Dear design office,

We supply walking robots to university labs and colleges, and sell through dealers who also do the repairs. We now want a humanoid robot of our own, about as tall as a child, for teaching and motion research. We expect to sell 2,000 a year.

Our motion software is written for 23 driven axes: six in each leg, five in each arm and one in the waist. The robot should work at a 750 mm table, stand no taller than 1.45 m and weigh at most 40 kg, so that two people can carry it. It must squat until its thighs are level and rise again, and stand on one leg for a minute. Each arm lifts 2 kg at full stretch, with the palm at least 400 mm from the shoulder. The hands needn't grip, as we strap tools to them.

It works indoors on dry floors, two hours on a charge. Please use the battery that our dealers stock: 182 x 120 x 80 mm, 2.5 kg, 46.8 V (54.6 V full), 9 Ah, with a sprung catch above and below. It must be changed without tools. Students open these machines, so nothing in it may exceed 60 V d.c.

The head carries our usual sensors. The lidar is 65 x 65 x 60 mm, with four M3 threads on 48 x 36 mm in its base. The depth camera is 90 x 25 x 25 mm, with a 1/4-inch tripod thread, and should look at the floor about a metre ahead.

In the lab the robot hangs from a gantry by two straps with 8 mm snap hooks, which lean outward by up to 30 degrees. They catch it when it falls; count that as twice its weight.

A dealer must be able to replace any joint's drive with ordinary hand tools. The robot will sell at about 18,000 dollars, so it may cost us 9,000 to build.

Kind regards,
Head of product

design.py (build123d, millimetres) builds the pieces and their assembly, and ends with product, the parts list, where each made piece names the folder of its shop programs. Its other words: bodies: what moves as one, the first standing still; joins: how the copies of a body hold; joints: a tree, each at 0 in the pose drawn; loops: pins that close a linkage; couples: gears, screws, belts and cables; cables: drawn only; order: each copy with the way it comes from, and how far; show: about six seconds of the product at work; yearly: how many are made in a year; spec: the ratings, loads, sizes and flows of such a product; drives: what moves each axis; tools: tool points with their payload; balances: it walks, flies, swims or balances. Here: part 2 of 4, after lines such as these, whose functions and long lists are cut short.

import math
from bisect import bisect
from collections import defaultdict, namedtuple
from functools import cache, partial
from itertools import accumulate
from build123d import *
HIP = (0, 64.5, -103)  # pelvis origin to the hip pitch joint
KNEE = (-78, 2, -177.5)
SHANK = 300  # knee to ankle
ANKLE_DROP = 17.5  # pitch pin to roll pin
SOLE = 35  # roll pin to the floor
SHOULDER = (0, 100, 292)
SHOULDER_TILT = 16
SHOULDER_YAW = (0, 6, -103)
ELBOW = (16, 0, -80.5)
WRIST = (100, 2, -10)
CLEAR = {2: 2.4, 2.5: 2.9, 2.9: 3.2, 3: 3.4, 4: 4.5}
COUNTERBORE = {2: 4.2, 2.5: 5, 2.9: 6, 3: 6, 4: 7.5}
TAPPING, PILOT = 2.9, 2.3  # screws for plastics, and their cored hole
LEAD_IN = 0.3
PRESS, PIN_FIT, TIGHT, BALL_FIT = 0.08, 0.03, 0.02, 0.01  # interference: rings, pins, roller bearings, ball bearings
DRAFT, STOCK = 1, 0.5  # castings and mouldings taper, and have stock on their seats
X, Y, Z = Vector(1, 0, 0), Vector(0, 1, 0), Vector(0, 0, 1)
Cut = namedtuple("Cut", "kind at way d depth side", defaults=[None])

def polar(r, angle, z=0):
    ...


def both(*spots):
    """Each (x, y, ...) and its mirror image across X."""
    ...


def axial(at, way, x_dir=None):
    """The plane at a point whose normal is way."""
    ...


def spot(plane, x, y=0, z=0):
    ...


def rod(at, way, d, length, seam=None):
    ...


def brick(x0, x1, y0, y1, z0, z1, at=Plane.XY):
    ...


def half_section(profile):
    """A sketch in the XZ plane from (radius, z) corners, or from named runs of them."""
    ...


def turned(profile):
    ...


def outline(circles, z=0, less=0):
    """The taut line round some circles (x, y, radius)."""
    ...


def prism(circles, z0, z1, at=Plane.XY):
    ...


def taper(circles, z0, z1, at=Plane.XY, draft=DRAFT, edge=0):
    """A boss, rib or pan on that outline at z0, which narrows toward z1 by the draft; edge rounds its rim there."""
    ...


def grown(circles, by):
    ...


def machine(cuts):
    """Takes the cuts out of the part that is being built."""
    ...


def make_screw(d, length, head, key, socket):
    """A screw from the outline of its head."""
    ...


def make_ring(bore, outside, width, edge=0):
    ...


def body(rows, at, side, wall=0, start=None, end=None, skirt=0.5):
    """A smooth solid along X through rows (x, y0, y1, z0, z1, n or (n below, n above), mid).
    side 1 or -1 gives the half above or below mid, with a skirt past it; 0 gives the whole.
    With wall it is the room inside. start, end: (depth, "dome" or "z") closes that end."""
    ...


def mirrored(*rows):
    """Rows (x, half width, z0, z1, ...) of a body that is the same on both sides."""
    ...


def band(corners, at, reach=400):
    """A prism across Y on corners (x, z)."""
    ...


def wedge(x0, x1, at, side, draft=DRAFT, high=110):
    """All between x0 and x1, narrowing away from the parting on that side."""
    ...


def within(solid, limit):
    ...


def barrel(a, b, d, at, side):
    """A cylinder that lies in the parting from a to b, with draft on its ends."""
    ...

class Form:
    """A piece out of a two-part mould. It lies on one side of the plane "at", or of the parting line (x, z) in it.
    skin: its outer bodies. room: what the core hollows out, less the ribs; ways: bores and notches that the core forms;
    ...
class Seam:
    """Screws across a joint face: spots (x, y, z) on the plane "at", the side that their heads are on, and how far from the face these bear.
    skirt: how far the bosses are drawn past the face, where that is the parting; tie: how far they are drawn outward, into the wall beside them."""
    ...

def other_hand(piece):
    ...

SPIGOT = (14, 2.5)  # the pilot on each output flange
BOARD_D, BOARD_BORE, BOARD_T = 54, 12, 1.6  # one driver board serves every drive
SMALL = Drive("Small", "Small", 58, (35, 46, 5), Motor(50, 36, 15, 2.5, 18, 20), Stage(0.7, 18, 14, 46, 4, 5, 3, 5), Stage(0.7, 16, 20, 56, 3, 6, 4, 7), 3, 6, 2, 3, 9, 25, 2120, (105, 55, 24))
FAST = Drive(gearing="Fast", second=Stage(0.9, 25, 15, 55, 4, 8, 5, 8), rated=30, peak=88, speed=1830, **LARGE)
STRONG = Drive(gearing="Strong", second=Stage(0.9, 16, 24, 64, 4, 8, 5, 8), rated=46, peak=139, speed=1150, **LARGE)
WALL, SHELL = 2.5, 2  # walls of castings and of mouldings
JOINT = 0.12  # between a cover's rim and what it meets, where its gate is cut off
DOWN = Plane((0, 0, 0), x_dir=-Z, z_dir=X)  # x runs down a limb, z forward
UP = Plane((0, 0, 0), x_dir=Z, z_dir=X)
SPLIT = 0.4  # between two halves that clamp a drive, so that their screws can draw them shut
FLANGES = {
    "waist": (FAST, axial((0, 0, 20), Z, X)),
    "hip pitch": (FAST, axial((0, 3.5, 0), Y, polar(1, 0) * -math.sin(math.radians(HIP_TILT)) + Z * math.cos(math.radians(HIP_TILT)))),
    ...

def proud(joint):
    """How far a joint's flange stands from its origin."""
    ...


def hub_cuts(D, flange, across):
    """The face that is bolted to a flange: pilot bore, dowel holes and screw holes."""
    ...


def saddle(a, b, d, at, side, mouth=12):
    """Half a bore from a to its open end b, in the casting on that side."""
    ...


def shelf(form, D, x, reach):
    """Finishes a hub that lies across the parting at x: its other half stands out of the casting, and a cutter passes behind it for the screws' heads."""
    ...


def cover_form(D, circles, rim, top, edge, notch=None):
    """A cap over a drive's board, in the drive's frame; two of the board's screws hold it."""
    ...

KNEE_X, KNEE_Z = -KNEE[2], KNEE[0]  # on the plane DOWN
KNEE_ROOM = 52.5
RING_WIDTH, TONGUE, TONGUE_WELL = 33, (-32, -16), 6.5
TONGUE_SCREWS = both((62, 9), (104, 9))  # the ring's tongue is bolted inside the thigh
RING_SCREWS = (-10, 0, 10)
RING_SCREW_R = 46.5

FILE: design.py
KNEE_SIDE = Plane((KNEE[0], -RING_WIDTH / 2, KNEE[2]), x_dir=X, z_dir=Y)  # about the knee: x forward, y down
SLIT, SLIT_UP = 1.5, 4  # the ring's screws draw this slit shut


def knee_ring_face():
    """A ring that is thicker at the back, where it is slit, with a tongue up into the thigh."""
    back, front, top = TONGUE[0] - KNEE_Z, TONGUE[1] - KNEE_Z, 54 - KNEE_X
    with BuildSketch() as side:
        with Locations((-3, 0)):
            Circle(49.5)
        Polygon((14, -36), (back, -66), (back, top), (front, top), (front, -42), (42, 6), align=None)
        fillet([v for v in side.vertices() if v.Y < -1], 7)
        fillet([v for v in side.vertices() if -8 < v.Y < 8 and v.X > 0], 7)
    return side.sketch.face()


def knee_ring_cuts():
    cuts = [Cut("bore", KNEE_SIDE.origin, Y, STRONG.d, RING_WIDTH + 0.5)]
    for x, y in TONGUE_SCREWS:
        cuts += [Cut("flat", spot(DOWN, x, y, TONGUE[1]), -X, COUNTERBORE[4], TONGUE_WELL), Cut("drill", spot(DOWN, x, y, TONGUE[1]), -X, CLEAR[4], TONGUE[1] - TONGUE[0] + 0.5)]
    for y in RING_SCREWS:
        top = Vector(KNEE[0] - RING_SCREW_R, y, KNEE[2] + SLIT_UP)
        cuts += [Cut("slot", top + Z * 31, -Z, 8, 31 - RING_GRIP, -X * 10), Cut("drill", top + Z * RING_GRIP, -Z, CLEAR[4], RING_GRIP - 0.5), Cut("tap", top, -Z, 4, 8.5)]
    return cuts


RING_GRIP = 9


def make_knee_ring():
    with BuildPart() as ring:
        extrude(KNEE_SIDE * knee_ring_face(), amount=RING_WIDTH, dir=Y)
        add(brick(-60, -30, -SLIT_UP - SLIT / 2, -SLIT_UP + SLIT / 2, -1, RING_WIDTH + 1, KNEE_SIDE), mode=Mode.SUBTRACT)
        machine(knee_ring_cuts())
    return ring.part


@cache
def knee_cover_form():
    rim = -proud("knee") - KNEE[1] - RING_WIDTH / 2 - 0.5
    return cover_form(STRONG, [(0, 0, 45), (0, -36, 15.5)], rim, STRONG.z_board - 11.5, 8, taper([(0, -56, 3.5), (0, -44, 3.5)], rim + 1, rim - 8))


# ---------------------------------------------------------------- Shank and ankle
# The shank below the knee's caps
SHANK_WIDE = 42.5
SHANK_ROWS = mirrored((20, 37, -30, 45, (6, 3.2)), (56, 40.5, -34, 48, (7, 3.6)), (88, SHANK_WIDE, -39, 50, (8.5, 4.2)), (163, SHANK_WIDE, -38, 52, (7, 5)), (200, 40, -37, 46, (7, 4)), (238, 27, -33, 25, (4, 3)))
SHIN, CALF = (22, 236), (54, 212)  # where each half begins and ends, down from the knee
SHANK_RIB = 13  # two ribs cradle the ankle's drives
SHANK_SEAM = Seam(DOWN, both((61, SHANK_RIB), (129, SHANK_RIB), (198, SHANK_RIB)), -1, 3, 25, 17)
KNEE_PLATE = (proud("knee"), proud("knee") + STRONG.hub_wall)
KNEE_DISC = 47
# The ankle's drives: down from the knee, forward, and the side that the crank is on
ANKLE_DRIVES = {"upper": (95, 4.5, -1), "lower": (163, 16, 1)}
ANKLE_CLOCK = {"upper": Z, "lower": Z - X}  # where their plugs point
ANKLE_FLANGE, CRANK, CRANK_RISE, CRANK_T = 21.5, 30, 10, 5
FORK_GAP, FORK_WIDE, FORK_END = 10, 16.5, 11
ANKLE_PIN, ANKLE_NEEDLE = 8, (12, 8)  # ISO 8734 pins in HK0808 needle bearings
KNEE_CAP_AT = Plane((0, KNEE_PLATE[1], 0), x_dir=-Z, z_dir=Y)
KNEE_CAP_SEAM = Seam(KNEE_CAP_AT, both((4, 35)), 1, 2.5, 10, 5.5)
# Under the knee's cap two ribs carry the sideways moment past the flange's screws into the shin's walls; ribs and cap point forward of straight down
KNEE_TURN = Rot(0, -24, 0)
KNEE_RIB, KNEE_RIB_HIGH = ((-8, 29, 2.5), (34, 20.2, 4.7), (54, 16, 4.5)), 8.4  # along, across, half width
KNEE_LIP = (55, 33)  # on the shin's outer wall, where the rear rib meets it: down from the knee, and its inner face
ACROSS = Plane((0, 0, 0), x_dir=Y, z_dir=X)  # x runs outward, y up, z forward


def shank_half(side, ends):
    at, cradle = DOWN, 4.5 if side > 0 else 3.5
    room = body(SHANK_ROWS, at, side, WALL)
    form = Form(at, side, [within(body(SHANK_ROWS, at, side), wedge(*ends, at, side))], [within(room, wedge(ends[0] + (WALL if side < 0 else -1), ends[1] + 1, at, side))], gap=SPLIT * (side < 0))
    form.ribs += [taper([(x, y, 3.25 if side > 0 else 2.2) for x in (CALF[0] + 2 + 2 * (side > 0), ends[1] + 8)], -3 * side, 60 * side, at, -DRAFT) for y in (-SHANK_RIB, SHANK_RIB)]
    for x, z, _ in ANKLE_DRIVES.values():
        plane = Plane(spot(at, x, -20, z), x_dir=X * -side, z_dir=Y)
        form.ways.append(prism([(0, 0, SMALL.d / 2 - STOCK), (30, 0, SMALL.d / 2 - STOCK + 0.45)], 0, 40, plane) if side > 0 else rod(plane.origin, Y, SMALL.d - 2 * STOCK, 40, X))
        form.cuts += [saddle((x, y - cradle, z), (x, y + cradle, z), SMALL.d, at, side, 20) for y in (-SHANK_RIB, SHANK_RIB)]
    return form.screws(SHANK_SEAM)


def knee_ribs(at, room=0):
    return [taper(grown([(x, s * y, r) for x, y, r in KNEE_RIB], room), -1, KNEE_RIB_HIGH + room, at, 2) for s in (1, -1)]


def brace_knee(form):
    """A slide forms the outer face of the knee's plate, with its ribs, the pad for the flange's screws and the cable's way between the ribs."""
    at, (down, lip), pad = KNEE_CAP_AT, KNEE_LIP, STRONG.pin_circle + 4.5
    box = lambda x0, x1, y0, y1: [(x, y, 2) for x in (x0 + 2, x1 - 2) for y in (y0 + 2, y1 - 2)]
    gusset = taper(box(down - 5, down + 3, -13.5, -0.3), -1.2, 13, at)
    standing = [within(rib, wedge(-40, down, at, 1)) for rib in (*knee_ribs(Plane(KNEE_TURN * at.location)), gusset)] + [taper([(0, 0, pad - 0.3)], -0.8, STOCK, at)]
    form.ribs += [taper(box(down - 3.5, down + 5.5, lip, 45), -3, 60, DOWN, -DRAFT), brick(34, 60, KNEE_PLATE[1] - 1, 45, -down - 2, -24)]
    form.ribs.append(taper([(down + 1.9, y, 2.4) for y in (SHANK_RIB + 0.5, KNEE_PLATE[0] + 1)], -3, 60, DOWN, -DRAFT))
    form.reach += standing
    face = [(0, 0, KNEE_ROOM + 0.5), *((i * KNEE_ROOM, k * KNEE_ROOM, 2) for i, k in ((-1, -1), (-1, 1), (1, 1)))]
    form.slide = taper(face, 0, 43, at, -DRAFT).fuse(taper(box(30, down + 0.6, -34.5, -12.5), 0, 43, at, -DRAFT)).cut(*standing).solid(), Y
    form.cuts.append(Cut("flat", spot(at, 0, 0, KNEE_RIB_HIGH + 1), -Y, 2 * pad, KNEE_RIB_HIGH + 1))


@cache
def shin_form():
    at, form, (y0, y1) = DOWN, shank_half(1, SHIN), KNEE_PLATE
    disc = rod((0, y0 - 3, 0), Y, 2 * KNEE_DISC, 12, Z)
    form.skin += [within(disc, wedge(y0 - 1.1, y1 + 1.1, ACROSS, 1, high=60)), taper(both((215, FORK_WIDE - 3, 3), (268, FORK_WIDE - 3, 3)), -0.7, 20, at, edge=2.5)]
    form.skin += [within(prism([(0, -SHANK, FORK_END), (0, -255, 13)], -20, 20, Plane((0, 0, 0), x_dir=X, z_dir=-Y)), wedge(-FORK_WIDE + 0.3, FORK_WIDE - 0.3, ACROSS, 1))]
    form.room.append(within(rod((0, -45, 0), Y, 2 * KNEE_ROOM, 90, -X), wedge(SHIN[0] - 1.5, 70, at, 1)))
    form.ribs += [taper([(12, (y0 + y1) / 2, (y1 - y0) / 2 + 0.9), (CALF[0] + 4, (y0 + y1) / 2, (y1 - y0) / 2 + 0.9)], -3, 60, at, -0.7), taper([(CALF[0] + 1.7, -50, 1.5), (CALF[0] + 1.7, y1 - 2, 1.5)], -3, 60, at, -DRAFT)]
    form.ribs += [taper([(217, y, 3.4), (245, y, 3.4)], -3, 60, at, -0.8) for y in (-SHANK_RIB, SHANK_RIB)]
    slot = lambda x0, x1, top: taper(both((x0, FORK_GAP - 2.4, 2), (x1, FORK_GAP - 2.4, 2)), -1.5, top, at)
    form.ways += [slot(208, 280, 17), slot(274, 320, 24)]
    cheek = lambda a, b: within(prism([(0, -SHANK, FORK_END), (0, -228, 12)], -20, 20, Plane((0, 0, 0), x_dir=X, z_dir=-Y)), band([(a, 0.3), (b, 0.3), (b - 0.3, -16), (a + 0.3, -16)], ACROSS))
    form.reach += [within(disc, band([(y0 - 1, 0.3), (y1 + 1, 0.3), (y1 + 0.15, -49), (y0 - 0.15, -49)], ACROSS)), cheek(FORK_GAP - 0.35, FORK_WIDE - 0.4), cheek(0.4 - FORK_WIDE, 0.35 - FORK_GAP)]
    form.cuts += hub_cuts(*FLANGES["knee"], 2 * KNEE_ROOM - 2)
    brace_knee(form)
    form.cuts += [Cut("tap", (KNEE_TURN * Pos(spot(KNEE_CAP_AT, *p))).position, -Y, KNEE_CAP_SEAM.d, 6.5) for p in KNEE_CAP_SEAM.spots]
    form.cuts += [Cut("slot", spot(at, 286, y, -14), X, 12, 29, -Z * 30) for y in (6 - FORK_GAP, FORK_GAP - 6)]
    form.cuts.append(Cut("ream", Vector(0, FORK_WIDE, -SHANK), -Y, ANKLE_PIN - TIGHT, 2 * FORK_WIDE))
    return form


@cache
def calf_form():
    form = shank_half(-1, CALF)
    form.ribs += [taper([(CALF[0], y, 4.4), (SHANK_SEAM.spots[0][0], y, 4.4)], 3, -60, DOWN, -DRAFT) for y in (-SHANK_RIB, SHANK_RIB)]
    form.dents += [taper([(x, s * y, 6) for x in (CALF[1] - 9, CALF[1] + 8) for y in (28, 44)], 1.5, -60, DOWN, -DRAFT) for s in (1, -1)]  # for the push rods
    return form


@cache
def knee_cap_form():
    at, rim = KNEE_CAP_AT, [(0, 0, KNEE_DISC - 0.5), (32, 0, 18.5)]
    form = Form(at, 1, [taper(rim, -0.5, 11, at, 4, 8)], [taper(grown(rim, -SHELL), -1, 11 - SHELL, at, 4, 6)], ways=[taper([(44, 0, 4), (56, 0, 4)], -1.5, 6, at), *knee_ribs(at, 0.4)], gap=JOINT)
    return form.screw_heads(KNEE_CAP_SEAM, cored=True)


def crank_cuts():
    return [*hub_cuts(SMALL, Plane.XY, 0)[1:], Cut("tap", X * CRANK, Z, STUD, CRANK_T + 2)]


CRANK_OUTLINE = [(0, 0, 18.5), (CRANK, 0, 6.5)]
STUD, BALL, BALL_OFF, SOCKET_REACH = 6, 10, 7, 18  # M6 rod ends
BALL_TOP, STUD_HEX, HEEL_THREAD, SOCKET_EYE, SOCKET_SHANK = 3.8, (8, 2.2), 9, (13.4, 4.6), 8  # the ball's flat; the stud's collar, and its length in the heel; the socket
ROD_D, ROD_THREAD, ROD_CUT = 6, 9, 15  # across; screwed into each end; threaded
LOCK_NUT = (10, 3)  # ISO 4035 M6


def make_crank():
    with BuildPart() as crank:
        extrude(Face(outline(CRANK_OUTLINE)), amount=CRANK_T, dir=Z)
        machine(crank_cuts())
    return crank.part


def make_ball_stud(thread):
    """The ball's middle is the origin; the thread points to -Z."""
    with BuildPart() as stud:
        Sphere(BALL / 2)
        split(bisect_by=Plane.XY.offset(BALL_TOP), keep=Keep.BOTTOM)
        add(rod((0, 0, 0), -Z, STUD, BALL_OFF + thread))
        with BuildSketch(Plane.XY.offset(-BALL_OFF)):
            RegularPolygon(STUD_HEX[0] / 2, 6, major_radius=False)
        extrude(amount=STUD_HEX[1])
    return stud.part


def make_ball_socket():
    """Its eye lies about Z, and its shank runs along X."""
    eye, wide = SOCKET_EYE
    with BuildPart() as socket:
        Cylinder(eye / 2, wide)
        add(axial((0, 0, 0), X) * turned([(0, BALL / 2), (wide / 2 - 0.2, BALL / 2), (SOCKET_SHANK / 2, eye / 2 + 0.3), (SOCKET_SHANK / 2, SOCKET_REACH), (0, SOCKET_REACH)]))
        Sphere(BALL / 2 + 0.03, mode=Mode.SUBTRACT)
        add(rod(X * SOCKET_REACH, -X, ROD_D, ROD_THREAD + 1.5), mode=Mode.SUBTRACT)
    return socket.part


def make_lock_nut():
    with BuildPart() as nut:
        with BuildSketch():
            RegularPolygon(LOCK_NUT[0] / 2, 6, major_radius=False)
            Circle(ROD_D / 2, mode=Mode.SUBTRACT)
        extrude(amount=LOCK_NUT[1])
    return nut.part


ROD_FOOT = 21  # the rods meet the foot so far to each side
ROD_HEEL = Vector(-CRANK * math.cos(math.radians(CRANK_RISE)), 0, ANKLE_DROP + CRANK * math.sin(math.radians(CRANK_RISE)))
ROD_CRANK = ANKLE_FLANGE + CRANK_T + BALL_OFF


def rod_length(which):
    """The threaded rod between two ball joints; crank and heel make a parallelogram."""
    down, forward, _ = ANKLE_DRIVES[which]
    return round(math.hypot(SHANK - down, forward, ROD_CRANK - ROD_FOOT)) - 2 * (SOCKET_REACH - ROD_THREAD)


def make_push_rod(which):
    return make_ring(0, ROD_D, rod_length(which), 0.5)


CROSS_WIDTH, CROSS_LENGTH, CROSS_R = 2 * FORK_GAP - 0.2, 24, 8.5
CROSS_SIDE = Plane((0, -CROSS_WIDTH / 2, 0), x_dir=X, z_dir=Y)  # x forward, y down
CROSS_OUTLINE = [(0, 0, CROSS_R), *((s * (CROSS_LENGTH / 2 - 2), y, 2) for s in (1, -1) for y in (ANKLE_DROP - 7, ANKLE_DROP + 6.5))]


def cross_cuts():
    d = ANKLE_NEEDLE[0] - TIGHT
    return [Cut("bore", CROSS_SIDE.origin, Y, d, CROSS_WIDTH + 0.5), Cut("bore", Vector(CROSS_LENGTH / 2, 0, -ANKLE_DROP), -X, d, CROSS_LENGTH + 0.5)]


def make_ankle_cross():
    with BuildPart() as cross:
        extrude(CROSS_SIDE * Face(outline(CROSS_OUTLINE)), amount=CROSS_WIDTH, dir=Y)
        machine(cross_cuts())
    return cross.part


# ---------------------------------------------------------------- Foot
SOLE_T, FOOT_PLATE, FOOT_RIB = 5, 5, 16.5
FOOT_AT = Plane.XY.offset(SOLE_T - SOLE)
FOOT_OUTLINE = [(-38, 0, 29), *both((110, 7, 29))]
FOOT_LUG = (CROSS_LENGTH / 2 + 0.1, 19)
SHOE_AT = FOOT_AT.offset(FOOT_PLATE)
SHOE = mirrored((-66, 27.5, 0, 25, 3.2), (-32, 28.4, 0, 28, 3.2), (0, 29.8, 0, 28, 3), (42, 31.8, 0, 30, 2.7), (85, 33.8, 0, 20, 2.8), (138, 34.5, 0, 16, 3))
SHOE_SEAM = Seam(SHOE_AT, [(-54, 0), *both((66, 22))], -1, TAPPING, 13, FOOT_PLATE)


@cache
def foot_form():
    at, axis, heel, face = FOOT_AT, SOLE - SOLE_T, ROD_HEEL.X, ROD_FOOT - BALL_OFF
    form = Form(at, 1, [taper(FOOT_OUTLINE, -0.5, FOOT_PLATE, at, 2)])
    form.skin += [taper([(-36, y, 2.6), (104, y, 2.2)], 1, FOOT_RIB, at, 2) for y in (-10.4, 10.4)]
    form.skin += [taper(both((s * (FOOT_LUG[0] + 1.3), 7.3, 2.2), (s * (FOOT_LUG[1] - 1.6), 7.3, 2.2)), 2, axis + 8, at) for s in (1, -1)]
    form.skin.append(taper(both((heel - 1.1, face - 3.3, 4.6), (heel + 1.1, face - 3.3, 4.6)), 1.5, axis + ROD_HEEL.Z + 6, at))
    form.ways.append(taper([(heel, -9.5, 3.2), (heel, 9.5, 3.2)], -1, axis + ROD_HEEL.Z - 15, at))
    form.cuts += [Cut("slot", Vector(s * (FOOT_LUG[0] - 6), -12, 10), -Z, 12, 23, Y * 24) for s in (1, -1)]
    form.cuts.append(Cut("ream", X * (FOOT_LUG[1] + 1), -X, ANKLE_PIN - TIGHT, 2 * FOOT_LUG[1] + 1.5))
    for s in (1, -1):
        form.cuts += [Cut("flat", ROD_HEEL + Y * s * (face + 2), Y * -s, 10, 2), Cut("tap", ROD_HEEL + Y * s * face, Y * -s, STUD, HEEL_THREAD + 2.5)]
    form.dents += [taper([(x, y, CLEAR[TAPPING] / 2)], -1, FOOT_PLATE + 1, at, -2) for x, y, _ in SHOE_SEAM.spots]
    return form


@cache
def shoe_form():
    at, ends = SHOE_AT, dict(start=(27.5, "z"), end=(29, "z"))
    form = Form(at, 1, [body(SHOE, at, 1, **ends)], [body(SHOE, at, 1, SHELL, **ends)], gap=JOINT)
    form.dents.append(taper(both((-32, 9, 11), (17, 8, 11)), 14, 40, at, -DRAFT))
    return form.screws(SHOE_SEAM)


SOLE_HOLE = 7


def make_sole():
    with BuildPart() as sole:
        with BuildSketch():
            add(Face(outline(FOOT_OUTLINE)))
            with Locations(*(p[:2] for p in SHOE_SEAM.spots)):
                Circle(SOLE_HOLE / 2, mode=Mode.SUBTRACT)
        extrude(amount=SOLE_T)
    return sole.part


# ---------------------------------------------------------------- Shoulder fork and elbow link
# Both reach from a cheek on one drive's flange to a tube round the next drive. x runs along the link, z along the first axis.
class Cheek:
    def __init__(self, at, joint, face, off, flange, end, rows, tail, hollow, screws, slot_back):
        self.at, self.joint, self.face, self.off, self.flange, self.end, self.rows, self.tail, self.slot_back = at, joint, face, off, flange, end, rows, tail, slot_back
        self.floor, self.hollow = face + SMALL.hub_wall, hollow
        self.seam = Seam(at, [(x, off + s * 31.6) for x in screws for s in (1, -1)], -1, 2.5, 10, 4.5)
        self.cap_seam = Seam(at.offset(self.floor), [(-21.5, 0), (22, off + 9)], 1, 2.5, 6, 2.5)


CHEEK_R, THROAT = 31, 38
ARMPIT = [(20, 50, 2), (26.5, 50, 2), (52, -42, 2), (20, -42, 2)]  # the fork's throat is deeper on the inside, where the shoulder's hub passes
FORK = Cheek(DOWN, "shoulder roll", proud("shoulder roll"), SHOULDER_YAW[1], proud("shoulder yaw") - SHOULDER_YAW[2], 76, [
    (-CHEEK_R, -31, 31, -39, 43.5, 5), (6, -31, 31, -39, 43.5, 5), (40, -27.5, 37.5, -37, 43, 3.6), (58, -28.8, 40.8, -34, 39, 2.5), (78, -28.8, 40.8, -32.5, 33, 2.15)], 56, 64, (63, 71), 30)
ELBOW_LINK = Cheek(Plane((0, WRIST[1], 0), x_dir=X, z_dir=Y), "elbow", proud("elbow") - WRIST[1], -WRIST[2], WRIST[0] + proud("wrist roll"), 70, [
    (-CHEEK_R, -31, 31, -30, 33.5, 5), (4, -30.5, 31.5, -30, 33.5, 5), (36, -19, 39, -31, 33.5, (2.4, 3.4)), (55, -24.4, 44.6, -32.5, 33, (2.2, 2.4)), (72, -24.4, 44.6, -32.5, 32.5, 2.15)], 50, 53, (58, 65.5), 45)
CHEEK_START = (CHEEK_R, "z")


@cache
def cheek_form(link, side):
    """side 1 has the hub. The fork's other half has a cheek too, which covers the roll drive's board."""
    at, grip = link.at, link.flange + SMALL.z_back - 5
    skin = within(body(link.rows, at, side, start=CHEEK_START), wedge(-40 if side > 0 or link is FORK else THROAT, link.end, at, side))
    form = Form(at, side, [skin], [within(body(link.rows, at, side, WALL, start=CHEEK_START), wedge(THROAT + WALL + 1, link.hollow, at, side))], gap=SPLIT * (side < 0))
    form.ways.append(barrel((grip, link.off), (link.end + 2, link.off), SMALL.d - 2 * STOCK, at, side))
    form.cuts.append(saddle((grip + 2, link.off), (link.end + 1, link.off), SMALL.d, at, side))
    throat = lambda high: taper(both((-45, 50, 2), (THROAT - 2, 50, 2)), -side, side * high, at, 0.7)
    if link is FORK:
        form.ways.append(taper(ARMPIT, -1.2 * side, side * (link.slot_back - 0.6), at, 0.7))
        form.ribs.append(taper(grown(ARMPIT, WALL + 0.6), -3 * side, side * 50, at, -DRAFT))
    if side > 0:
        form.ways.append(throat(link.face - STOCK))
        form.dents.append(taper(both((-45, 50, 2), (link.tail - 2.3, 50, 2)), link.floor, 50, at, -DRAFT))
        form.cuts += hub_cuts(*FLANGES[link.joint], 2 * THROAT - 4)
        form.cuts += [Cut("tap", spot(at, x, y, link.face - STOCK), at.z_dir, link.cap_seam.d, SMALL.hub_wall + 2) for x, y, _ in link.cap_seam.spots]
    elif link is FORK:
        form.ways += [throat(link.slot_back), taper([(0, 0, 22), (14, 2, 20)], 1 - link.slot_back, -link.slot_back - 5.5, at, 20)]
    return form.screws(link.seam)


@cache
def cheek_cap_form(link):
    at = link.at
    form = Form(link.cap_seam.at, 1, [within(body(link.rows, at, 1, start=CHEEK_START), wedge(-40, link.tail - 0.2, at, 1))], [body(link.rows, at, 1, SHELL - 0.2, start=CHEEK_START)], gap=JOINT)
    return form.screw_heads(link.cap_seam, cored=True)


# ---------------------------------------------------------------- Upper arm
ELBOW_X, ELBOW_Z, ELBOW_HALF, ELBOW_RING = -ELBOW[2], ELBOW[0], 20, 66
ARM_TOP, ARM_HUB = -24, proud("shoulder yaw")
ARM_PARTING = ((-900, 0), (37, 0), (48, ELBOW_Z), (900, ELBOW_Z))
ARM_FRONT = mirrored((-40, 32.6, 0, 32.6, 2.05), (-20, 32.6, 0, 32.6, 2.05), (-3, 32.6, 0, 32.4, 2.05), (4, 32.2, 0, 31.6, 2.1), (8, 31.4, 0, 28.4, 2.2), (13, 30, 0, 24.8, 2.6), (19, 28, 0, 21.8, 3), (30, 24.5, 0, 19, 4.5), (42, 21, 0, 18, 6), (58, 18.5, 0, 23.4, 6))
ARM_BACK = mirrored((-40, 32.6, -32.6, 0, 2.05, 0), (-20, 32.6, -32.6, 0, 2.05, 0), (-3, 32.6, -32.6, 0, 2.05, 0), (12, 30.2, -30.5, 4, 2.3, 0), (30, 24.7, -24.5, 14, 3.2, 8), (44, 20.8, -18, 20, 4.5, 16), (64, 17.5, -7, 20, 5, 16))
ARM_SEAM = Seam(DOWN, both((20, 22.5), (32, 17.5)), -1, 2.5, 10, 4.5, tie=9)
ELBOW_SEAM = Seam(DOWN, both((ELBOW_X + 31.7, 11, ELBOW_Z)), -1, 2.5, 10, 4.5)
ARM_NOTCH = (44, 8)  # where the cable leaves for the elbow's cover

@cache
def upper_arm_form(side):
    at, rows, hub = DOWN, ARM_FRONT if side > 0 else ARM_BACK, ARM_HUB + SMALL.hub_wall
    form = Form(at, side, [within(body(rows, at, side, skirt=1), wedge(ARM_TOP, 90, at, side)), barrel((ELBOW_X, -ELBOW_HALF, ELBOW_Z), (ELBOW_X, ELBOW_HALF, ELBOW_Z), ELBOW_RING, at, side)], parting=ARM_PARTING, gap=SPLIT * (side < 0))
    form.room.append(within(body(rows, at, side, WALL, skirt=1), wedge(hub + 1 if side > 0 else ARM_HUB - 3, 55 if side > 0 else 62, at, side)))
    form.ways += [barrel((ELBOW_X, -23, ELBOW_Z), (ELBOW_X, 23, ELBOW_Z), SMALL.d - 2 * STOCK, at, side), barrel((ARM_TOP - 2, 0), (ARM_HUB - (1.3 if side > 0 else STOCK), 0), SMALL.d + 1.6, at, side)]
    form.cuts.append(saddle((ELBOW_X, -22, ELBOW_Z), (ELBOW_X, 22, ELBOW_Z), SMALL.d, at, side))
    if side > 0:
        form.cuts += hub_cuts(*FLANGES["shoulder yaw"], SMALL.d + 1)
        shelf(form, SMALL, ARM_HUB, 19.5)
    else:
        form.ways += [taper([(ARM_NOTCH[0], s * 15, 2.6), (ARM_NOTCH[0], s * 26, 2.6)], 18, ARM_NOTCH[1] - 3.5, at) for s in (1, -1)]
        for x, y, _ in ARM_SEAM.spots:  # the screws' recesses are open to the side
            notch = [(x, y + math.copysign(out, y), COUNTERBORE[ARM_SEAM.d] / 2 + 0.1) for out in (0, 10)]
            form.ribs.append(taper(grown(notch, 1.5), 3.3, -40, at, -DRAFT))
            form.dents.append(taper(notch, -ARM_SEAM.grip, -40, at, -DRAFT))
    return form.screws(ARM_SEAM).screws(ELBOW_SEAM, ear=True)


@cache
def elbow_cover_form():
    return cover_form(SMALL, [(0, 0, 31.8), (0, -30, 13)], -proud("elbow") - ELBOW_HALF - 3, SMALL.z_board - 11.5, 6)


ELBOW_CLOCK = Vector(ARM_NOTCH[1] - ELBOW_Z, 0, ELBOW_X - ARM_NOTCH[0]).normalized()
PAD_T, PAD_ANGLES = 2, (172, 26)


@cache
def elbow_pad_form():
    """Curved to the elbow's ring, whose axis is Y."""
    r, at = ELBOW_RING / 2, Plane.XY.offset(20)
    return Form(at, 1, [within(rod(-Y * 25, Y, 2 * (r + PAD_T), 50, -Z), taper([(x, y, 3) for x, y in both((-19.5, 14.5), (19.5, 14.5))], -1, 20, at))], [rod(-Y * 22, Y, 2 * r + 0.1, 44, -Z)])


# ---------------------------------------------------------------- Forearm and hand
FOREARM_AT = Plane((0, 0, 0), x_dir=X, z_dir=Y)
FOREARM_HUB, WRIST_END = proud("wrist roll"), 112
FOREARM = mirrored((-1, 30.5, -30.5, 30.5, 2.05), (20, 30, -29.5, 29.5, 2.2), (60, 25.5, -25, 25, 2.3), (114, 21, -19.5, 19.5, 2.3))
HAND_CORE_T = 4  # a plate inside the rubber hand
FOREARM_SEAM = Seam(FOREARM_AT, both((24, 24)), -1, 2.5, 10, 4.5, tie=9)
HAND_SCREWS = (88, 102)
HAND_SEAM = Seam(FOREARM_AT, [(x, 0, -HAND_CORE_T / 2) for x in HAND_SCREWS], -1, 3, 20, 8, skirt=0)
HAND_THREADS = Seam(FOREARM_AT, [(x, 0, HAND_CORE_T / 2) for x in HAND_SCREWS], -1, 3, 20, 8 + HAND_CORE_T, skirt=0)


@cache
def forearm_form(side):
    at, hub = FOREARM_AT, FOREARM_HUB + SMALL.hub_wall
    form = Form(at, side, [within(body(FOREARM, at, side), wedge(FOREARM_HUB - (1.1 if side > 0 else 0), WRIST_END, at, side))], gap=JOINT * (side < 0))
    form.room.append(within(body(FOREARM, at, side, SHELL), wedge(hub + 1 if side > 0 else -5, WRIST_END + 0.1, at, side)))
    if side > 0:
        form.cuts += hub_cuts(*FLANGES["wrist roll"], 66)
        for x in HAND_SCREWS:  # ribs brace the hand's bosses, and leave a driver's way to the flange free
            form.ribs += [taper(both((x, 3.3, 1.4)), HAND_CORE_T / 2, 41, at, -DRAFT), taper(both((x, 30, 1.9)), 13, 40, at, -DRAFT)]
        shelf(form, SMALL, FOREARM_HUB, 19.5)
        return form.screws(FOREARM_SEAM).screws(HAND_THREADS)
    return form.screw_heads(FOREARM_SEAM, cored=True).screw_heads(HAND_SEAM, cored=True)


HAND_CORE = [*both((84, 8, 4)), *both((172, 16, 8))]
HAND_CORE_HOLES = [(x, 0, CLEAR[3] + 0.6) for x in HAND_SCREWS] + [(135, 0, 12), (162, 0, 14)]


def make_hand_core():
    with BuildPart() as core:
        with BuildSketch(FOREARM_AT.offset(-HAND_CORE_T / 2)):
            add(Face(outline(HAND_CORE)))
            for x, y, d in HAND_CORE_HOLES:
                with Locations((x, y)):
                    Circle(d / 2, mode=Mode.SUBTRACT)
        extrude(amount=HAND_CORE_T)
    return core.part


# The fingers curl inward along this line; the thumb is on the side of -y
CURL = ((-900, 0), (184, 0), (203, -4), (219, -12), (234, -25), (251, -46), (900, -46))
PALM = [(WRIST_END + 0.5, -25, 25, -22, 22, 2.3), (128, -29, 29, -20, 20, 2.4), (152, -38, 38, -17, 18, 2.8), (176, -42, 42, -13, 14, 3.2), (200, -42, 42, -13, 11, 3.2, -2)]
FINGERS = ((-31.5, 244), (-10.5, 250), (10.5, 246), (31, 234))  # across, tip
THUMB = [(130, -26, -4, -11, 11, 2), (146, -50, -19, -13, 13, 2), (162, -66, -39, -11, 11, 2), (188, -78, -56, -9.5, 9.5, 2)]


def curl(x):
    k = bisect([p[0] for p in CURL], x)
    (a, u), (b, v) = CURL[k - 1], CURL[k]
    return u + (v - u) * (x - a) / (b - a)


@cache
def hand_outside():
    with BuildPart() as hand:
        add(body(PALM, FOREARM_AT, 0, end=(16, "dome")), clean=False)
        add(body(THUMB, FOREARM_AT, 0, end=(12, "dome")).moved(Pos(0, 0.6, 0)), clean=False)
        for y, tip in FINGERS:
            stations = (174, 190, (190 + tip - 12) / 2, tip - 12, tip - 6, tip - 2, tip)
            rows = [(x, y - 9.4 * f, y + 9.4 * f, curl(x) - high * f, curl(x) + high * f, 2.2, curl(x)) for x, f in zip(stations, (1, 1, 1, 0.96, 0.82, 0.52, 0.2)) for high in [9 + (x - 174) / 16]]
            add(body(rows, FOREARM_AT, 0).moved(Pos(0, -0.6, 0)), clean=False)
    return hand.part


@cache
def make_left_hand():
    with BuildPart() as hand:
        add(hand_outside(), clean=False)
        add(make_hand_core(), mode=Mode.SUBTRACT, clean=False)
    return hand.part


def make_right_hand():
    return other_hand(make_left_hand())


# ---------------------------------------------------------------- Pelvis
# On the plane UP, x is the height and y runs to the robot's right. Front and back share their pieces.
HIP_AXIS, PELVIS_HALF, WAIST_NECK = HIP[2], 62, 9
PELVIS_SCREWS = ((-55, 51), (-3, 46.5), (-16, 46.5), (HIP_AXIS - 46.2, 10), (HIP_AXIS - 46.2, 22))
PELVIS_SEAM = Seam(UP, PELVIS_SCREWS, 1, 4, 16, 7)
PELVIS_THREADS = Seam(UP, [(x, -y) for x, y in PELVIS_SCREWS], -1, 4, 16, 7)
PELVIS_COVER = mirrored((-160, 27, 0, 46, 4), (-140, 35, 0, 52, 4.5), (-100, 50, 0, 59, 5), (-66, 61, 0, 63, 5), (-40, 62.5, 0, 63, 5), (-30, 62, 0, 62, 5), (-24, 58, 0, 58, 4.5))
PELVIS_COVER_ENDS = (-157.5, -26)
PELVIS_COVER_SEAM = Seam(UP, both((-41, 49, 30)), 1, 3, 10, 3, skirt=0)
IMU_AT, IMU_SIZE, IMU_SCREWS = UP.offset(48).shift_origin(spot(UP, -74, 0, 48)), (16, 30, 7), (-11, 11)  # under the front cover
IMU_CABLE = (-56, 0)


@cache
def pelvis_form():
    at, grip = UP, HIP[1] + proud("hip pitch") + FAST.z_back
    form = Form(at, 1, [barrel((HIP_AXIS, -PELVIS_HALF), (HIP_AXIS, PELVIS_HALF), 91, at, 1), barrel((HIP_AXIS + 8, 0), (WAIST_NECK, 0), 90.4, at, 1)], gap=SPLIT / 2)
    form.ways += [barrel((HIP_AXIS, -PELVIS_HALF - 2), (HIP_AXIS, PELVIS_HALF + 2), FAST.d - 2 * STOCK, at, 1), barrel((HIP_AXIS + 12, 0), (WAIST_NECK + 2, 0), FAST.d - 2 * STOCK - 0.3, at, 1)]
    form.cuts += [saddle((HIP_AXIS, s * (grip - 3)), (HIP_AXIS, s * (PELVIS_HALF + 1)), FAST.d, at, 1) for s in (1, -1)]
    form.cuts.append(saddle((proud("waist") + FAST.z_back - 3, 0), (WAIST_NECK + 1, 0), FAST.d, at, 1))
    for x, y, z in PELVIS_COVER_SEAM.spots:
        form.skin.append(taper([(x, y, 4), (x, y * 0.5, 2)], -0.7, z, at))
        form.cuts.append(Cut("tap", spot(at, x, y, z), -X, 3, 8))
    form.dents.append(taper([(*IMU_CABLE, 3)], 36, 50, at, -DRAFT))
    for y in IMU_SCREWS:
        form.skin.append(taper([(0, y, 3.4)], -16, 0, IMU_AT, 2))
        form.cuts.append(Cut("tap", spot(IMU_AT, 0, y), -X, 2, 5))
    form.skin += [taper([(x, s * y, 4), (x - 8, s * (y - 8), 4)], -0.6, 6.5, at) for x, y in PELVIS_SCREWS[:1] for s in (1, -1)]
    return form.screws(PELVIS_SEAM, ear=True).screws(PELVIS_THREADS, ear=True)


@cache
def pelvis_cover_form():
    at, (a, b) = UP, PELVIS_COVER_ENDS
    form = Form(at, 1, [within(body(PELVIS_COVER, at, 1), wedge(a, b, at, 1))], [within(body(PELVIS_COVER, at, 1, SHELL), wedge(a + SHELL, b - SHELL, at, 1))], gap=JOINT)
    form.ways += [barrel((HIP_AXIS, -70), (HIP_AXIS, 70), 92, at, 1), barrel((b - 5, 0), (b + 3, 0), 91.4, at, 1)]
    return form.screw_heads(PELVIS_COVER_SEAM, cored=True)


def make_imu():
    with BuildPart() as imu:
        add(brick(-IMU_SIZE[0] / 2, IMU_SIZE[0] / 2, -IMU_SIZE[1] / 2, IMU_SIZE[1] / 2, 0, 2))
        add(brick(-IMU_SIZE[0] / 2, IMU_SIZE[0] / 2, -8, 8, 0, IMU_SIZE[2]))
        add([rod(Y * y, Z, CLEAR[2], 2) for y in IMU_SCREWS], mode=Mode.SUBTRACT)
    return imu.part


WAIST_CONE = (70, 90, 28, 48)  # across at the flange and at the top; where the cone ends; its height


def waist_profile():
    small, large, cone, high = WAIST_CONE
    r, e = SPIGOT[0] / 2, LEAD_IN
    return dict(inside=[(large / 2 - 3, high), (large / 2 - 3, cone + 0.6), (small / 2 - 1.4, FAST.hub_wall), (r, FAST.hub_wall), (r, e), (r + e, 0)], outside=[(small / 2, 0), (large / 2, cone), (large / 2, high - 0.5), (large / 2 - 0.5, high)])


def waist_cuts():
    return hub_cuts(FAST, Plane.XY, 0)[2:]


def make_waist_cone():
    with BuildPart() as cone:
        revolve(half_section(waist_profile()), axis=Axis.Z)
        machine(waist_cuts())
    return cone.part


# ---------------------------------------------------------------- Torso
TORSO = mirrored((46, 62, -58, 60, 4.5), (76, 76, -65, 68, 4.5), (112, 94, -70, 74, 4.5), (150, 97.5, -72, 76, (4.5, 4.2)), (205, 100, -73, 80.5, (4.4, 4)), (230, 101, -73, 83, (4.4, 4)), (250, 102, -72, 78.5, (4.3, 3.8)), (276, 102, -70, 71, (4.2, 3.6)), (304, 97, -64, 60, 3.6), (320, 90, -57, 51, 3.2), (329, 80, -50, 45, 3))
TORSO_ENDS, TORSO_WALL = (49, 327), 2.4
BATTERY, BATTERY_Z, BATTERY_FACE = (80, 182, 120), 172, 101  # the bay takes the 182 x 120 x 80 pack from the left flank
FRAME_DEPTH, FRAME_HALF, RAIL_END = 45, 80, 68  # the frame inside the shells
FRAME_OUTLINE = both((70, 38, 6), (106, FRAME_HALF - 6, 6), (250, FRAME_HALF - 6, 6), (294, 46, 6))
NECK_POST = (34, 286, 386)  # across, foot, top
STANDOFFS, STANDOFF_TOP = both((132, 50), (212, 50)), 49.5
FAN_Z, FAN, FAN_SCREWS = 87, (40, 10), both((16, 16))  # a standard 40 mm fan, holes 32 apart
CABLE_WINDOWS, CABLE_WINDOW = both((96, 36), (247, 38)), 14
TOOLING_HOLES = both((122, 26), (222, 26))  # by these the frame is held on the mill
SPEAKER_Z, SPEAKER_SCREWS = 264, both((0, 26))
SENSOR_Z = 290  # microphones in front, a second IMU behind
SOCKET_SCREWS = [(BATTERY_Z + s * 9, 68) for s in (1, -1)]
HANDLE_SCREWS, HANDLE_FOOT = both((313, 57)), 44
EYES, EYE_SEAT = both((-8, 72)), 331.5
EYE_SPACER = (5.3, 8, 6)  # each eye is drawn tight on a lug of the frame, through a steel spacer in the cowl
EYE_LUG = EYE_SEAT - EYE_SPACER[2]


def on_shoulder(s, t, off=0):
    """A point of the plane UP: t inward from a shoulder's flange, off above its axis."""
    along, up = polar(1, SHOULDER_TILT), polar(1, SHOULDER_TILT + 90)
    p = Vector(SHOULDER[1], SHOULDER[2]) + along * (proud("shoulder pitch") - t) + up * off
    return p.Y, s * p.X


FRAME_EARS = Seam(UP, [on_shoulder(s, t, off) for s in (1, -1) for t, off in ((44, 32.2), (21, -32.2))] + both((306, 20.2), (56.5, 48.2), (65, 48.2)), -1, 3, 12, 5)
FRAME_SEAM = Seam(UP, both((104, 62), (240, 62)), -1, 3, 30, 22)
SHELL_SCREWS = both((80, 62), (246, 84.5))
SHELL_SEAMS = {s: Seam(UP, [(x, y, 40 * s) for x, y in SHELL_SCREWS], s, 3, 10, 3, skirt=0) for s in (1, -1)}


@cache
def frame_form(side):
    at, s, top = UP, side, side * FRAME_DEPTH
    low, high = BATTERY_Z - BATTERY[2] / 2, BATTERY_Z + BATTERY[2] / 2
    form = Form(at, s, [taper(FRAME_OUTLINE, -0.5 * s, top, at, edge=4)], [taper(grown(FRAME_OUTLINE, -WALL), -s, top - s * WALL, at, edge=1.5)], gap=SPLIT * (s < 0))
    form.ribs += [taper([(x, -RAIL_END, 1.3), (x, 90, 1.3)], -3 * s, 50 * s, at, -DRAFT) for x in (low - 2.4, high + 2.4)]
    form.ribs += [taper([(x, y, 4.4 if s < 0 else 3.2), *((rail, y + k * (2.6 if s < 0 else 1.8), 1.1) for k in (1, -1))], -2.8 * s, 49 * s, at, -DRAFT) for x, y, _ in FRAME_SEAM.spots for rail in [low - 2.6 if x < low else high + 2.6]]
    form.ways.append(taper(both((low + 0.5, 90, 1.5), (high - 0.5, 90, 1.5)), -1.5 * s, s * (BATTERY[0] / 2 + 0.3), at))
    bores = [((52, 0), (73, 0), WAIST_CONE[1]), ((NECK_POST[1] + 8, 0), (318, 0), NECK_POST[0]), *((on_shoulder(k, 15), on_shoulder(k, 47), SMALL.d) for k in (1, -1))]
    for a, b, d in bores:
        way = (Vector(b) - Vector(a)).normalized()
        past = lambda by: (tuple(Vector(a) - way * by)[:2], tuple(Vector(b) + way * by)[:2])
        form.skin.append(barrel(a, b, d + 7, at, s))
        form.ways.append(barrel(*past(3), d - 2 * STOCK, at, s))
        form.cuts.append(saddle(*past(2)[:: 1 if d == NECK_POST[0] else -1], d, at, s))
    form.ways += [barrel(on_shoulder(k, 48), on_shoulder(k, 64), SMALL.d + 2, at, s) for k in (1, -1)]
    window = lambda circles: taper(circles, top - s * 4, top + s * 4.2, at, -3)
    form.dents += [window(both((140, 28, 8), (204, 28, 8))), window([(FAN_Z, 0, 17)]), *(window([(x, y, CABLE_WINDOW / 2)]) for x, y in CABLE_WINDOWS), window([(SPEAKER_Z, -8, 12), (SPEAKER_Z, 8, 12)])]
    form.dents += [window(both((71.5, 8.3, 3.2), (80, 8.3, 3.2))), *(window([(x, y, 2.8)]) for x, y in TOOLING_HOLES)]
    decks = STANDOFFS + [(FAN_Z + x, y) for x, y in FAN_SCREWS] + ([(SPEAKER_Z + x, y) for x, y in SPEAKER_SCREWS] if s > 0 else SOCKET_SCREWS)
    posts = [(x, y, STANDOFF_TOP, 3) for x, y in decks] + [(SENSOR_Z, y, STANDOFF_TOP, 2) for y in IMU_SCREWS]
    posts += [(x, y, 40, 3) for x, y in SHELL_SCREWS] + [(x, y, HANDLE_FOOT, 4) for x, y in HANDLE_SCREWS if s < 0]
    for x, y, z, d in posts:
        tall = z < FRAME_DEPTH
        form.skin.append(taper([(x, y, d + 1.2)] + [(x + 4, y - math.copysign(6, y), 3.8)] * (z == 40) + [(x - 10, y, 1.8)] * (z == HANDLE_FOOT), s * (-0.8 if tall else FRAME_DEPTH - 1.5), s * z, at))
        form.cuts.append(Cut("tap", spot(at, x, y, s * z), X * -s, d, 10 if tall else 8.5 if d > 2 else 5))
    if s < 0:
        for x, y in EYES:
            form.skin.append(taper([(z, y + k * 3.5, 1.6) for z in (312, EYE_LUG - 0.8) for k in (1, -1)], 0.9, x - 5, at))
            form.cuts += [Cut("flat", spot(at, EYE_LUG + 1, y, x), -Z, 12, 1), Cut("tap", spot(at, EYE_LUG, y, x), -Z, 5, 8.3)]
    return form.screws(FRAME_EARS, ear=True).screws(FRAME_SEAM)


def make_frame_grommet():
    bore, groove, lip, e = CABLE_WINDOW / 2 - 2, CABLE_WINDOW / 2 + 0.25, CABLE_WINDOW / 2 + 1.5, 1.2
    with BuildPart() as grommet:
        revolve(half_section([(bore, e), (bore, -WALL - e), (groove, -WALL - e), (lip, -WALL), (groove, -WALL), (groove, 0), (lip, 0), (lip, e)]), axis=Axis.Z)
    return grommet.part


VENTS = range(62, 104, 8)  # slits in both flanks, where the fan's air comes and goes


@cache
def torso_shell_form(side):
    at, s, (a, b) = UP, side, TORSO_ENDS
    form = Form(at, s, [within(body(TORSO, at, s), wedge(a, b, at, s))], [within(body(TORSO, at, s, TORSO_WALL), wedge(a + TORSO_WALL, b - TORSO_WALL, at, s))], gap=JOINT)
    form.ways += [barrel((a - 3, 0), (a + 6, 0), WAIST_CONE[1] + 1, at, s), barrel((b - 6, 0), (b + 3, 0), NECK_POST[0] + 8, at, s), *(barrel(on_shoulder(k, -6), on_shoulder(k, 22), SMALL.d + 1.5, at, s) for k in (1, -1))]
    form.ways.append(taper([(BATTERY_Z + i * (BATTERY[2] / 2 + LATCH), -y, 1.5) for i in (1, -1) for y in (86, 106)], -2 * s, s * (BATTERY[0] / 2 + 0.5), at))
    form.ways += [taper([(x, k * 60, 1.7), (x, k * 96, 1.7)], -2 * s, 16 * s, at) for x in VENTS for k in (1, -1)]
    if s < 0:
        form.ways += [taper([(z, y + k * 4.6, 1) for z in (b - 6, b + 2) for k in (1, -1)], 2, x - 5.5, at) for x, y in EYES]
        form.dents += [taper([(x, y, 7)], -HANDLE_FOOT + 4, -70, at, -DRAFT) for x, y in HANDLE_SCREWS]
    else:
        form.dents += [taper([(SPEAKER_Z + 24 + x, -y, 1), (SPEAKER_Z + 24 + x, y, 1)], 55, 80, at, -DRAFT) for x, y in ((4, 6), (0, 4), (-4, 1.5))]
    return form.screw_heads(SHELL_SEAMS[s], cored=True)


HANDLE_AT, HANDLE_GRIP = Plane((-67, 0, HANDLE_SCREWS[0][0]), x_dir=Y, z_dir=X), 5
HANDLE_BOW = ((-900, 0), (-49, 0), (-30, -12), (30, -12), (49, 0), (900, 0))  # it stands off the back, for the fingers


@cache
def handle_form():
    at, half, foot = HANDLE_AT, HANDLE_SCREWS[0][1], -HANDLE_AT.origin.X - HANDLE_FOOT
    bowed = lambda long, wide, r, top, deep: within(taper(both((-long, wide, r), (long, wide, r)), top, -26, at, 2), band([*((x, z - deep) for x, z in HANDLE_BOW), (900, 9), (-900, 9)], at))
    bar = bowed(half + 3.5, 4.5, 4.5, 0.5, 11)
    bar = bar.fillet(2.5, [edge for edge in bar.edges() if sum(face.normal_at().X < -0.5 for face in bar.faces() if edge in face.edges()) == 1])
    form = Form(at, -1, [bar], [bowed(half - 3, 4.4, 1.6, 1, 8)], parting=HANDLE_BOW)
    for x, y in ((-half, 0), (half, 0)):
        form.ribs.append(taper([(x, y, 6.8)], 2, -14, at, -DRAFT))
        form.reach.append(taper([(x, y, 6.7)], -0.4, foot, at))
        form.dents += [taper([(x, y, COUNTERBORE[4] / 2)], foot - HANDLE_GRIP, -13, at, -DRAFT), taper([(x, y, CLEAR[4] / 2)], foot + 0.5, foot - HANDLE_GRIP - 1, at, -DRAFT)]
    return form


EYE_THREAD = 13


def make_lifting_eye():
    with BuildPart() as eye:
        add(turned([(0, -EYE_THREAD), (2, -EYE_THREAD), (2.5, 0.5 - EYE_THREAD), (2.5, 0), (5, 0), (5, 2), (3, 4), (0, 4)]))
        with Locations(Pos(0, 0, 11.5) * Rot(90, 0, 0)):
            Torus(8, 2)
    return eye.part


LATCH = 0.8  # how far the battery's catches hook


def make_battery():
    """Its face, with the button and the charge lights, is toward +Y. A sprung catch at top and bottom hooks behind the frame's side."""
    (deep, long, high), face, hook = BATTERY, BATTERY_FACE, FRAME_HALF - WALL - 0.2
    with BuildPart() as pack:
        add(brick(-deep / 2, deep / 2, face - long, face - 4, -high / 2, high / 2))
        fillet(pack.edges().filter_by(Axis.Y), 4)
        add(taper([(x, y, 6) for x, y in both((7 - deep / 2, high / 2 - 7), (deep / 2 - 7, high / 2 - 7))], -1, 4, axial((0, face - 4, 0), Y, X), 30))
        add([brick(-22, 22, face - 12, face + 1, z - 9, z + 9) for z in (-36, 36)] + [brick(x - 2, x + 2, face - 1, face + 1, 4, 12) for x in (-18, -10, -2, 6)], mode=Mode.SUBTRACT)
        add(rod((20, face - 1, 8), Y, 11, 2), mode=Mode.SUBTRACT)
        add(brick(-26, -6, face - long - 5, face - long, -7, 7))
        for s in (1, -1):
            on = Plane((0, 0, 0), x_dir=Y, z_dir=Z * s)
            add([band([(45, high / 2 - 4), (face + 1, high / 2 - 4), (face + 1, high / 2 - 1.5), (45, high / 2 - 1.5)], on, 11), *(brick(45, face + 1, y, y + 1, high / 2 - 2, high / 2 + 1, on) for y in (-11, 10))], mode=Mode.SUBTRACT)
            add(band([(hook - 10, high / 2 - 0.5), (hook - 10, high / 2), (hook - 1, high / 2 + 1 + LATCH), (hook, high / 2 + 1 + LATCH), (hook, high / 2 - 0.5)], on, 8))
    return pack.part


def make_battery_socket():
    end, top = BATTERY_FACE - BATTERY[1], -STANDOFF_TOP
    with BuildPart() as socket:
        add([brick(top - 1, -2, end - 6.5, end, -14, 14), brick(top - 3, top, end - 4, -62, -14, 14)])
        add(brick(-25.98, -6.02, end - 5.2, end, -6.98, 6.98), mode=Mode.SUBTRACT)
        add([rod((top, -y, x - BATTERY_Z), -X, CLEAR[3], 3) for x, y in SOCKET_SCREWS], mode=Mode.SUBTRACT)
    return socket.part


POWER_BOARD = (92, 112)  # under the back shell
# Its sockets: x up, y to the robot's left
POWER_PLUGS = dict(battery=(0, -55), legs=(-45, -28), left=(45, 32), right=(45, -32), computer=(45, 0), fan=(-45, 24))
BOARD_HOLES = [(x - BATTERY_Z, y) for x, y in STANDOFFS]


def make_power_board():
    with BuildPart() as board:
        with BuildSketch():
            RectangleRounded(*POWER_BOARD, 4)
            with Locations(*BOARD_HOLES):
                Circle(1.6, mode=Mode.SUBTRACT)
        extrude(amount=BOARD_T)
    return board.part


def make_computer():
    with BuildPart() as computer:
        add(brick(-45, 45, -55, 55, 0, 3))
        add(brick(-42, 42, -43, 43, 3, 11))
        add([brick(-42, 42, y - 0.8, y + 0.8, 11, 20) for y in range(-42, 43, 7)])
        add([rod((x, y, 0), Z, CLEAR[3], 3) for x, y in BOARD_HOLES], mode=Mode.SUBTRACT)
    return computer.part


def make_microphones():
    with BuildPart() as array:
        add(brick(-6, 6, -30, 30, 0, 2))
        add([rod(Y * y, Z, 4, 4.5) for y in (-26, -5, 5, 26)])
        add([rod(Y * y, Z, CLEAR[2], 2) for y in IMU_SCREWS], mode=Mode.SUBTRACT)
    return array.part


def make_fan():
    side, deep = FAN
    with BuildPart() as fan:
        with BuildSketch():
            RectangleRounded(side, side, 3)
            Circle(side / 2 - 1.5, mode=Mode.SUBTRACT)
            Circle(9)
            with PolarLocations(13.5, 7):
                Rectangle(11, 3, rotation=20)
            with GridLocations(32, 32, 2, 2):
                Circle(CLEAR[3] / 2, mode=Mode.SUBTRACT)
        extrude(amount=deep)
    return fan.part


def make_speaker():
    with BuildPart() as speaker:
        add(prism([(0, y, 4.5) for _, y in SPEAKER_SCREWS], 0, 3))
        add(turned([(0, 0), (17, 0), (17, 12), (15, 12), (5, 8), (0, 9)]))
        add([rod((x, y, 0), Z, CLEAR[3], 3) for x, y in SPEAKER_SCREWS], mode=Mode.SUBTRACT)
    return speaker.part


# ---------------------------------------------------------------- Neck and head
COWL = ((327, 80, -52, 47), (332, 77, -50, 45), (338, 60, -45, 40), (346, 43, -39, 33), (358, 33, -34, 28), (372, 27, -31, 26), (384, 24, -26, 23))  # height, half width, back, front
COWL_AT = Plane.XY.offset(TORSO_ENDS[1])


@cache
def cowl_form():
    at, top = COWL_AT, COWL[-1][0]
    rows = lambda first, last, wall: [(z, wall - half, half - wall, back + wall, front - wall, 2.1, 0) for z, half, back, front in ((first, *COWL[0][1:]), *COWL[1:-1], (last, *COWL[-1][1:]))]
    inner = [(z - SHELL * 0.9, *rest) for z, *rest in rows(TORSO_ENDS[1] - 1, top, SHELL)]
    form = Form(at, 1, [body(rows(TORSO_ENDS[1] - 1, top, 0), UP, 0)], [body(inner, UP, 0)])
    form.dents.append(taper([(0, 0, NECK_POST[0] / 2 + 0.2)], top - at.origin.Z - 4, top - at.origin.Z + 1, at, -DRAFT))
    for x, y in EYES:
        form.ribs.append(taper([(x, y, 6)], -4, 8, at, -DRAFT))
        form.dents += [taper([(x, y, 5.3)], EYE_SEAT - at.origin.Z, 12, at, -DRAFT), taper([(x, y, EYE_SPACER[1] / 2 + 0.15)], -1, 6, at, -DRAFT)]
    return form


NECK_SCREWS = both((-4, 10), (4, 10))


def neck_profile():
    d, foot, top = NECK_POST
    return dict(inside=[(4.5, top), (4.5, top - 20 + 8 * math.tan(math.radians(20))), (12.5, top - 20), (12.5, foot)], outside=[(d / 2 - 0.5, foot), (d / 2, foot + 0.5), (d / 2, top - 0.5), (d / 2 - 0.5, top)])


def neck_cuts():
    return [Cut("tap", Vector(x, y, NECK_POST[2]), -Z, 3, 9.5) for x, y in NECK_SCREWS]


def make_neck_post():
    with BuildPart() as post:
        revolve(half_section(neck_profile()), axis=Axis.Z)
        machine(neck_cuts())
    return post.part


SHEET, BEND_R = 2, 2
LIDAR, LIDAR_TOP, LIDAR_SCREWS = (65, 38, 60), 488, both((-18, 24), (18, 24))  # a Mid-360 lidar: across, its base, whole height; four M3 on 48 x 36
# A bracket's inner face from its foot to its tab, as (across, height), and its widths at leg and tab
HEAD_BRACKET = ((5.5, NECK_POST[2] + SHEET), (20, NECK_POST[2] + SHEET), (35, 422), (35, LIDAR_TOP), (18, LIDAR_TOP))
BRACKET_LEG, BRACKET_TAB = 20, (46, 11)


def bent(line, x0, x1, at):
    """Sheet bent along a line of inner corners that turns left, from x0 to x1 across."""
    with BuildPart() as strip:
        with BuildSketch(at.offset(x0)):
            with BuildLine():
                FilletPolyline(*line, radius=BEND_R)
                offset(amount=SHEET, side=Side.RIGHT, kind=Kind.ARC)
            make_face()
        extrude(amount=x1 - x0)
    return strip.part


def make_head_bracket():
    strip, tab = bent(HEAD_BRACKET, -BRACKET_LEG / 2, BRACKET_LEG / 2, Plane.YZ), HEAD_BRACKET[-1][0]
    with BuildPart() as bracket:
        add(strip)
        add(brick(-BRACKET_TAB[0] / 2, BRACKET_TAB[0] / 2, tab, tab + BRACKET_TAB[1], LIDAR_TOP, LIDAR_TOP + SHEET))
        add([rod((x, y, z), Z, CLEAR[3], SHEET) for spots, z in ((NECK_SCREWS, NECK_POST[2]), (LIDAR_SCREWS, LIDAR_TOP)) for x, y in spots if y > 0], mode=Mode.SUBTRACT)
    return bracket.part


HEAD_AT = UP.offset(2)
CAMERA, CAMERA_DOWN = (90, 25), 48  # a D435 depth camera; it hangs upside down, by its tripod socket
TRIPOD, TRIPOD_LENGTH, TRIPOD_HOLE = 6.35, 8, 6.8  # 1/4-20 UNC
CAMERA_BEND, CAMERA_FLAP, CAMERA_PLATE = 52, 26, 56
CAMERA_AT = Plane((CAMERA_BEND, 0, LIDAR_TOP + SHEET), x_dir=X * math.cos(math.radians(CAMERA_DOWN)) - Z * math.sin(math.radians(CAMERA_DOWN)), z_dir=X * math.sin(math.radians(CAMERA_DOWN)) + Z * math.cos(math.radians(CAMERA_DOWN)))
CAMERA_OFF = 11  # its screw, down the flap
HELMET_SCREWS, HELMET_TAB, TAB_FACE, PLATE_BACK = both((499.5, 11)), (504, 32), 40, 12
TAB_AT = UP.offset(TAB_FACE)
HELMET_SEAM = Seam(HEAD_AT, [(x, y, TAB_FACE - HEAD_AT.origin.X - SHEET) for x, y in HELMET_SCREWS], -1, TAPPING, 25, 14, high=105, skirt=0)
FACE_SEAM = Seam(HEAD_AT, [(x, y, z + SHEET) for x, y, z in HELMET_SEAM.spots], -1, TAPPING, 25, 14 + SHEET, skirt=0)


def make_camera_bracket():
    """The camera hangs from its flap; the helmet's screws pass its upright tab."""
    z, back, tip = LIDAR_TOP + SHEET, TAB_FACE, spot(CAMERA_AT, CAMERA_FLAP)
    flap = bent(((tip.X, tip.Z), (CAMERA_BEND, z), (back + 6, z)), -CAMERA_PLATE / 2, CAMERA_PLATE / 2, Plane.XZ)
    tab = bent(((back, HELMET_TAB[0]), (back, z + SHEET), (back + 7, z + SHEET)), -HELMET_TAB[1] / 2, HELMET_TAB[1] / 2, Plane.XZ)
    with BuildPart() as bracket:
        add([flap, tab, *(brick(PLATE_BACK, back + 7, y, y + BRACKET_TAB[1], z, z + SHEET) for y in (-CAMERA_PLATE / 2, CAMERA_PLATE / 2 - BRACKET_TAB[1]))])
        add([rod((x, y, z), Z, CLEAR[3], SHEET) for x, y in LIDAR_SCREWS if x > 0], mode=Mode.SUBTRACT)
        add(rod(spot(CAMERA_AT, CAMERA_OFF), CAMERA_AT.z_dir, TRIPOD_HOLE, SHEET), mode=Mode.SUBTRACT)
        add([rod(spot(TAB_AT, x, y), -X, CLEAR[3], SHEET) for x, y in HELMET_SCREWS], mode=Mode.SUBTRACT)
    return bracket.part


def make_lidar():
    """Upside down: its base is z = 0, with four M3 holes."""
    side, base, high = LIDAR
    with BuildPart() as lidar:
        with BuildSketch():
            RectangleRounded(side, side, 9)
        extrude(amount=-base)
        with Locations((0, 0, 22 - high)):
            Sphere(22)
        add([rod((x, y, 0), -Z, 3, 6) for x, y in LIDAR_SCREWS], mode=Mode.SUBTRACT)
    return lidar.part


def make_camera():
    """It looks along X, with its tripod socket at the origin."""
    long, side = CAMERA
    with BuildPart() as camera:
        with BuildSketch(Plane.YZ.offset(15 - side)):
            with Locations((0, -side / 2)):
                SlotOverall(long, side)
        extrude(amount=side)
        fillet(camera.faces().sort_by(Axis.X)[-1].edges(), 5)
        add([rod((0, 0, 0), -Z, TRIPOD, 7)] + [rod((14, y, -side / 2), X, 9, 2) for y in (-30, -10, 10, 30)], mode=Mode.SUBTRACT)
    return camera.part


def make_tripod_screw():
    return make_screw(TRIPOD, TRIPOD_LENGTH, [(5.5, 0), (5.5, 0.5), (5, 1.4), (2.4, 3.4)], 4, 2)


HEAD_ROWS = mirrored((372, 25, -22, 50, 2.4), (386, 35, -36, 63, 2.4), (408, 47, -57, 79, (2.3, 2.6)), (432, 55, -73, 91, (2.1, 2.8)), (523, 57.5, -79, 96, (2, 2.8)))
CROWN, CHIN, NAPE = (68, "dome"), 375, 457
FACE_LINE = ((374, 80), (384, 54), (400, 41), (428, 35), (455, 42), (473, 62), (483, 86), (490, 112))  # the opening from the side: height, forward
RIM_DEEP = 5  # the lit edge round the face
VISOR = mirrored((372, 21, 0, 44, 2.3), (386, 31, 0, 54, 2.3), (408, 44, 0, 65, 2.3), (432, 52, 0, 71, 2.3), (460, 54.5, 0, 73, 2.3))
VISOR_AT, BROW = HEAD_AT.offset(27), (447, 452)


def egg(side, wall=0):
    return body(HEAD_ROWS, HEAD_AT, side, wall, end=CROWN)


def face_side(forward, rest):
    line = [spot(HEAD_AT, x, -90, z + forward) for x, z in FACE_LINE]
    closed = Wire.make_polygon([line[-1], *(spot(HEAD_AT, x, -90, z) for x, z in rest), line[0]], close=False)
    return Solid.extrude(Face(Wire([Edge.make_spline(line), *closed.edges()])), HEAD_AT.y_dir * 180)


def behind_face(forward):
    return face_side(forward, ((560, 125), (560, -10), (340, -10), (340, 125)))


@cache
def face_form():
    at = HEAD_AT
    form = Form(at, 1, [within(egg(1), wedge(CHIN, 540, at, 1))], [within(egg(1, SHELL), wedge(CHIN + SHELL, 540, at, 1))])
    form.ways.append(barrel((CHIN - 2, 0), (COWL[-1][0] + 2, 0), 53, at, 1))
    form.dents.append(face_side(0, ((500, 140), (365, 140))))
    return form.screws(FACE_SEAM)
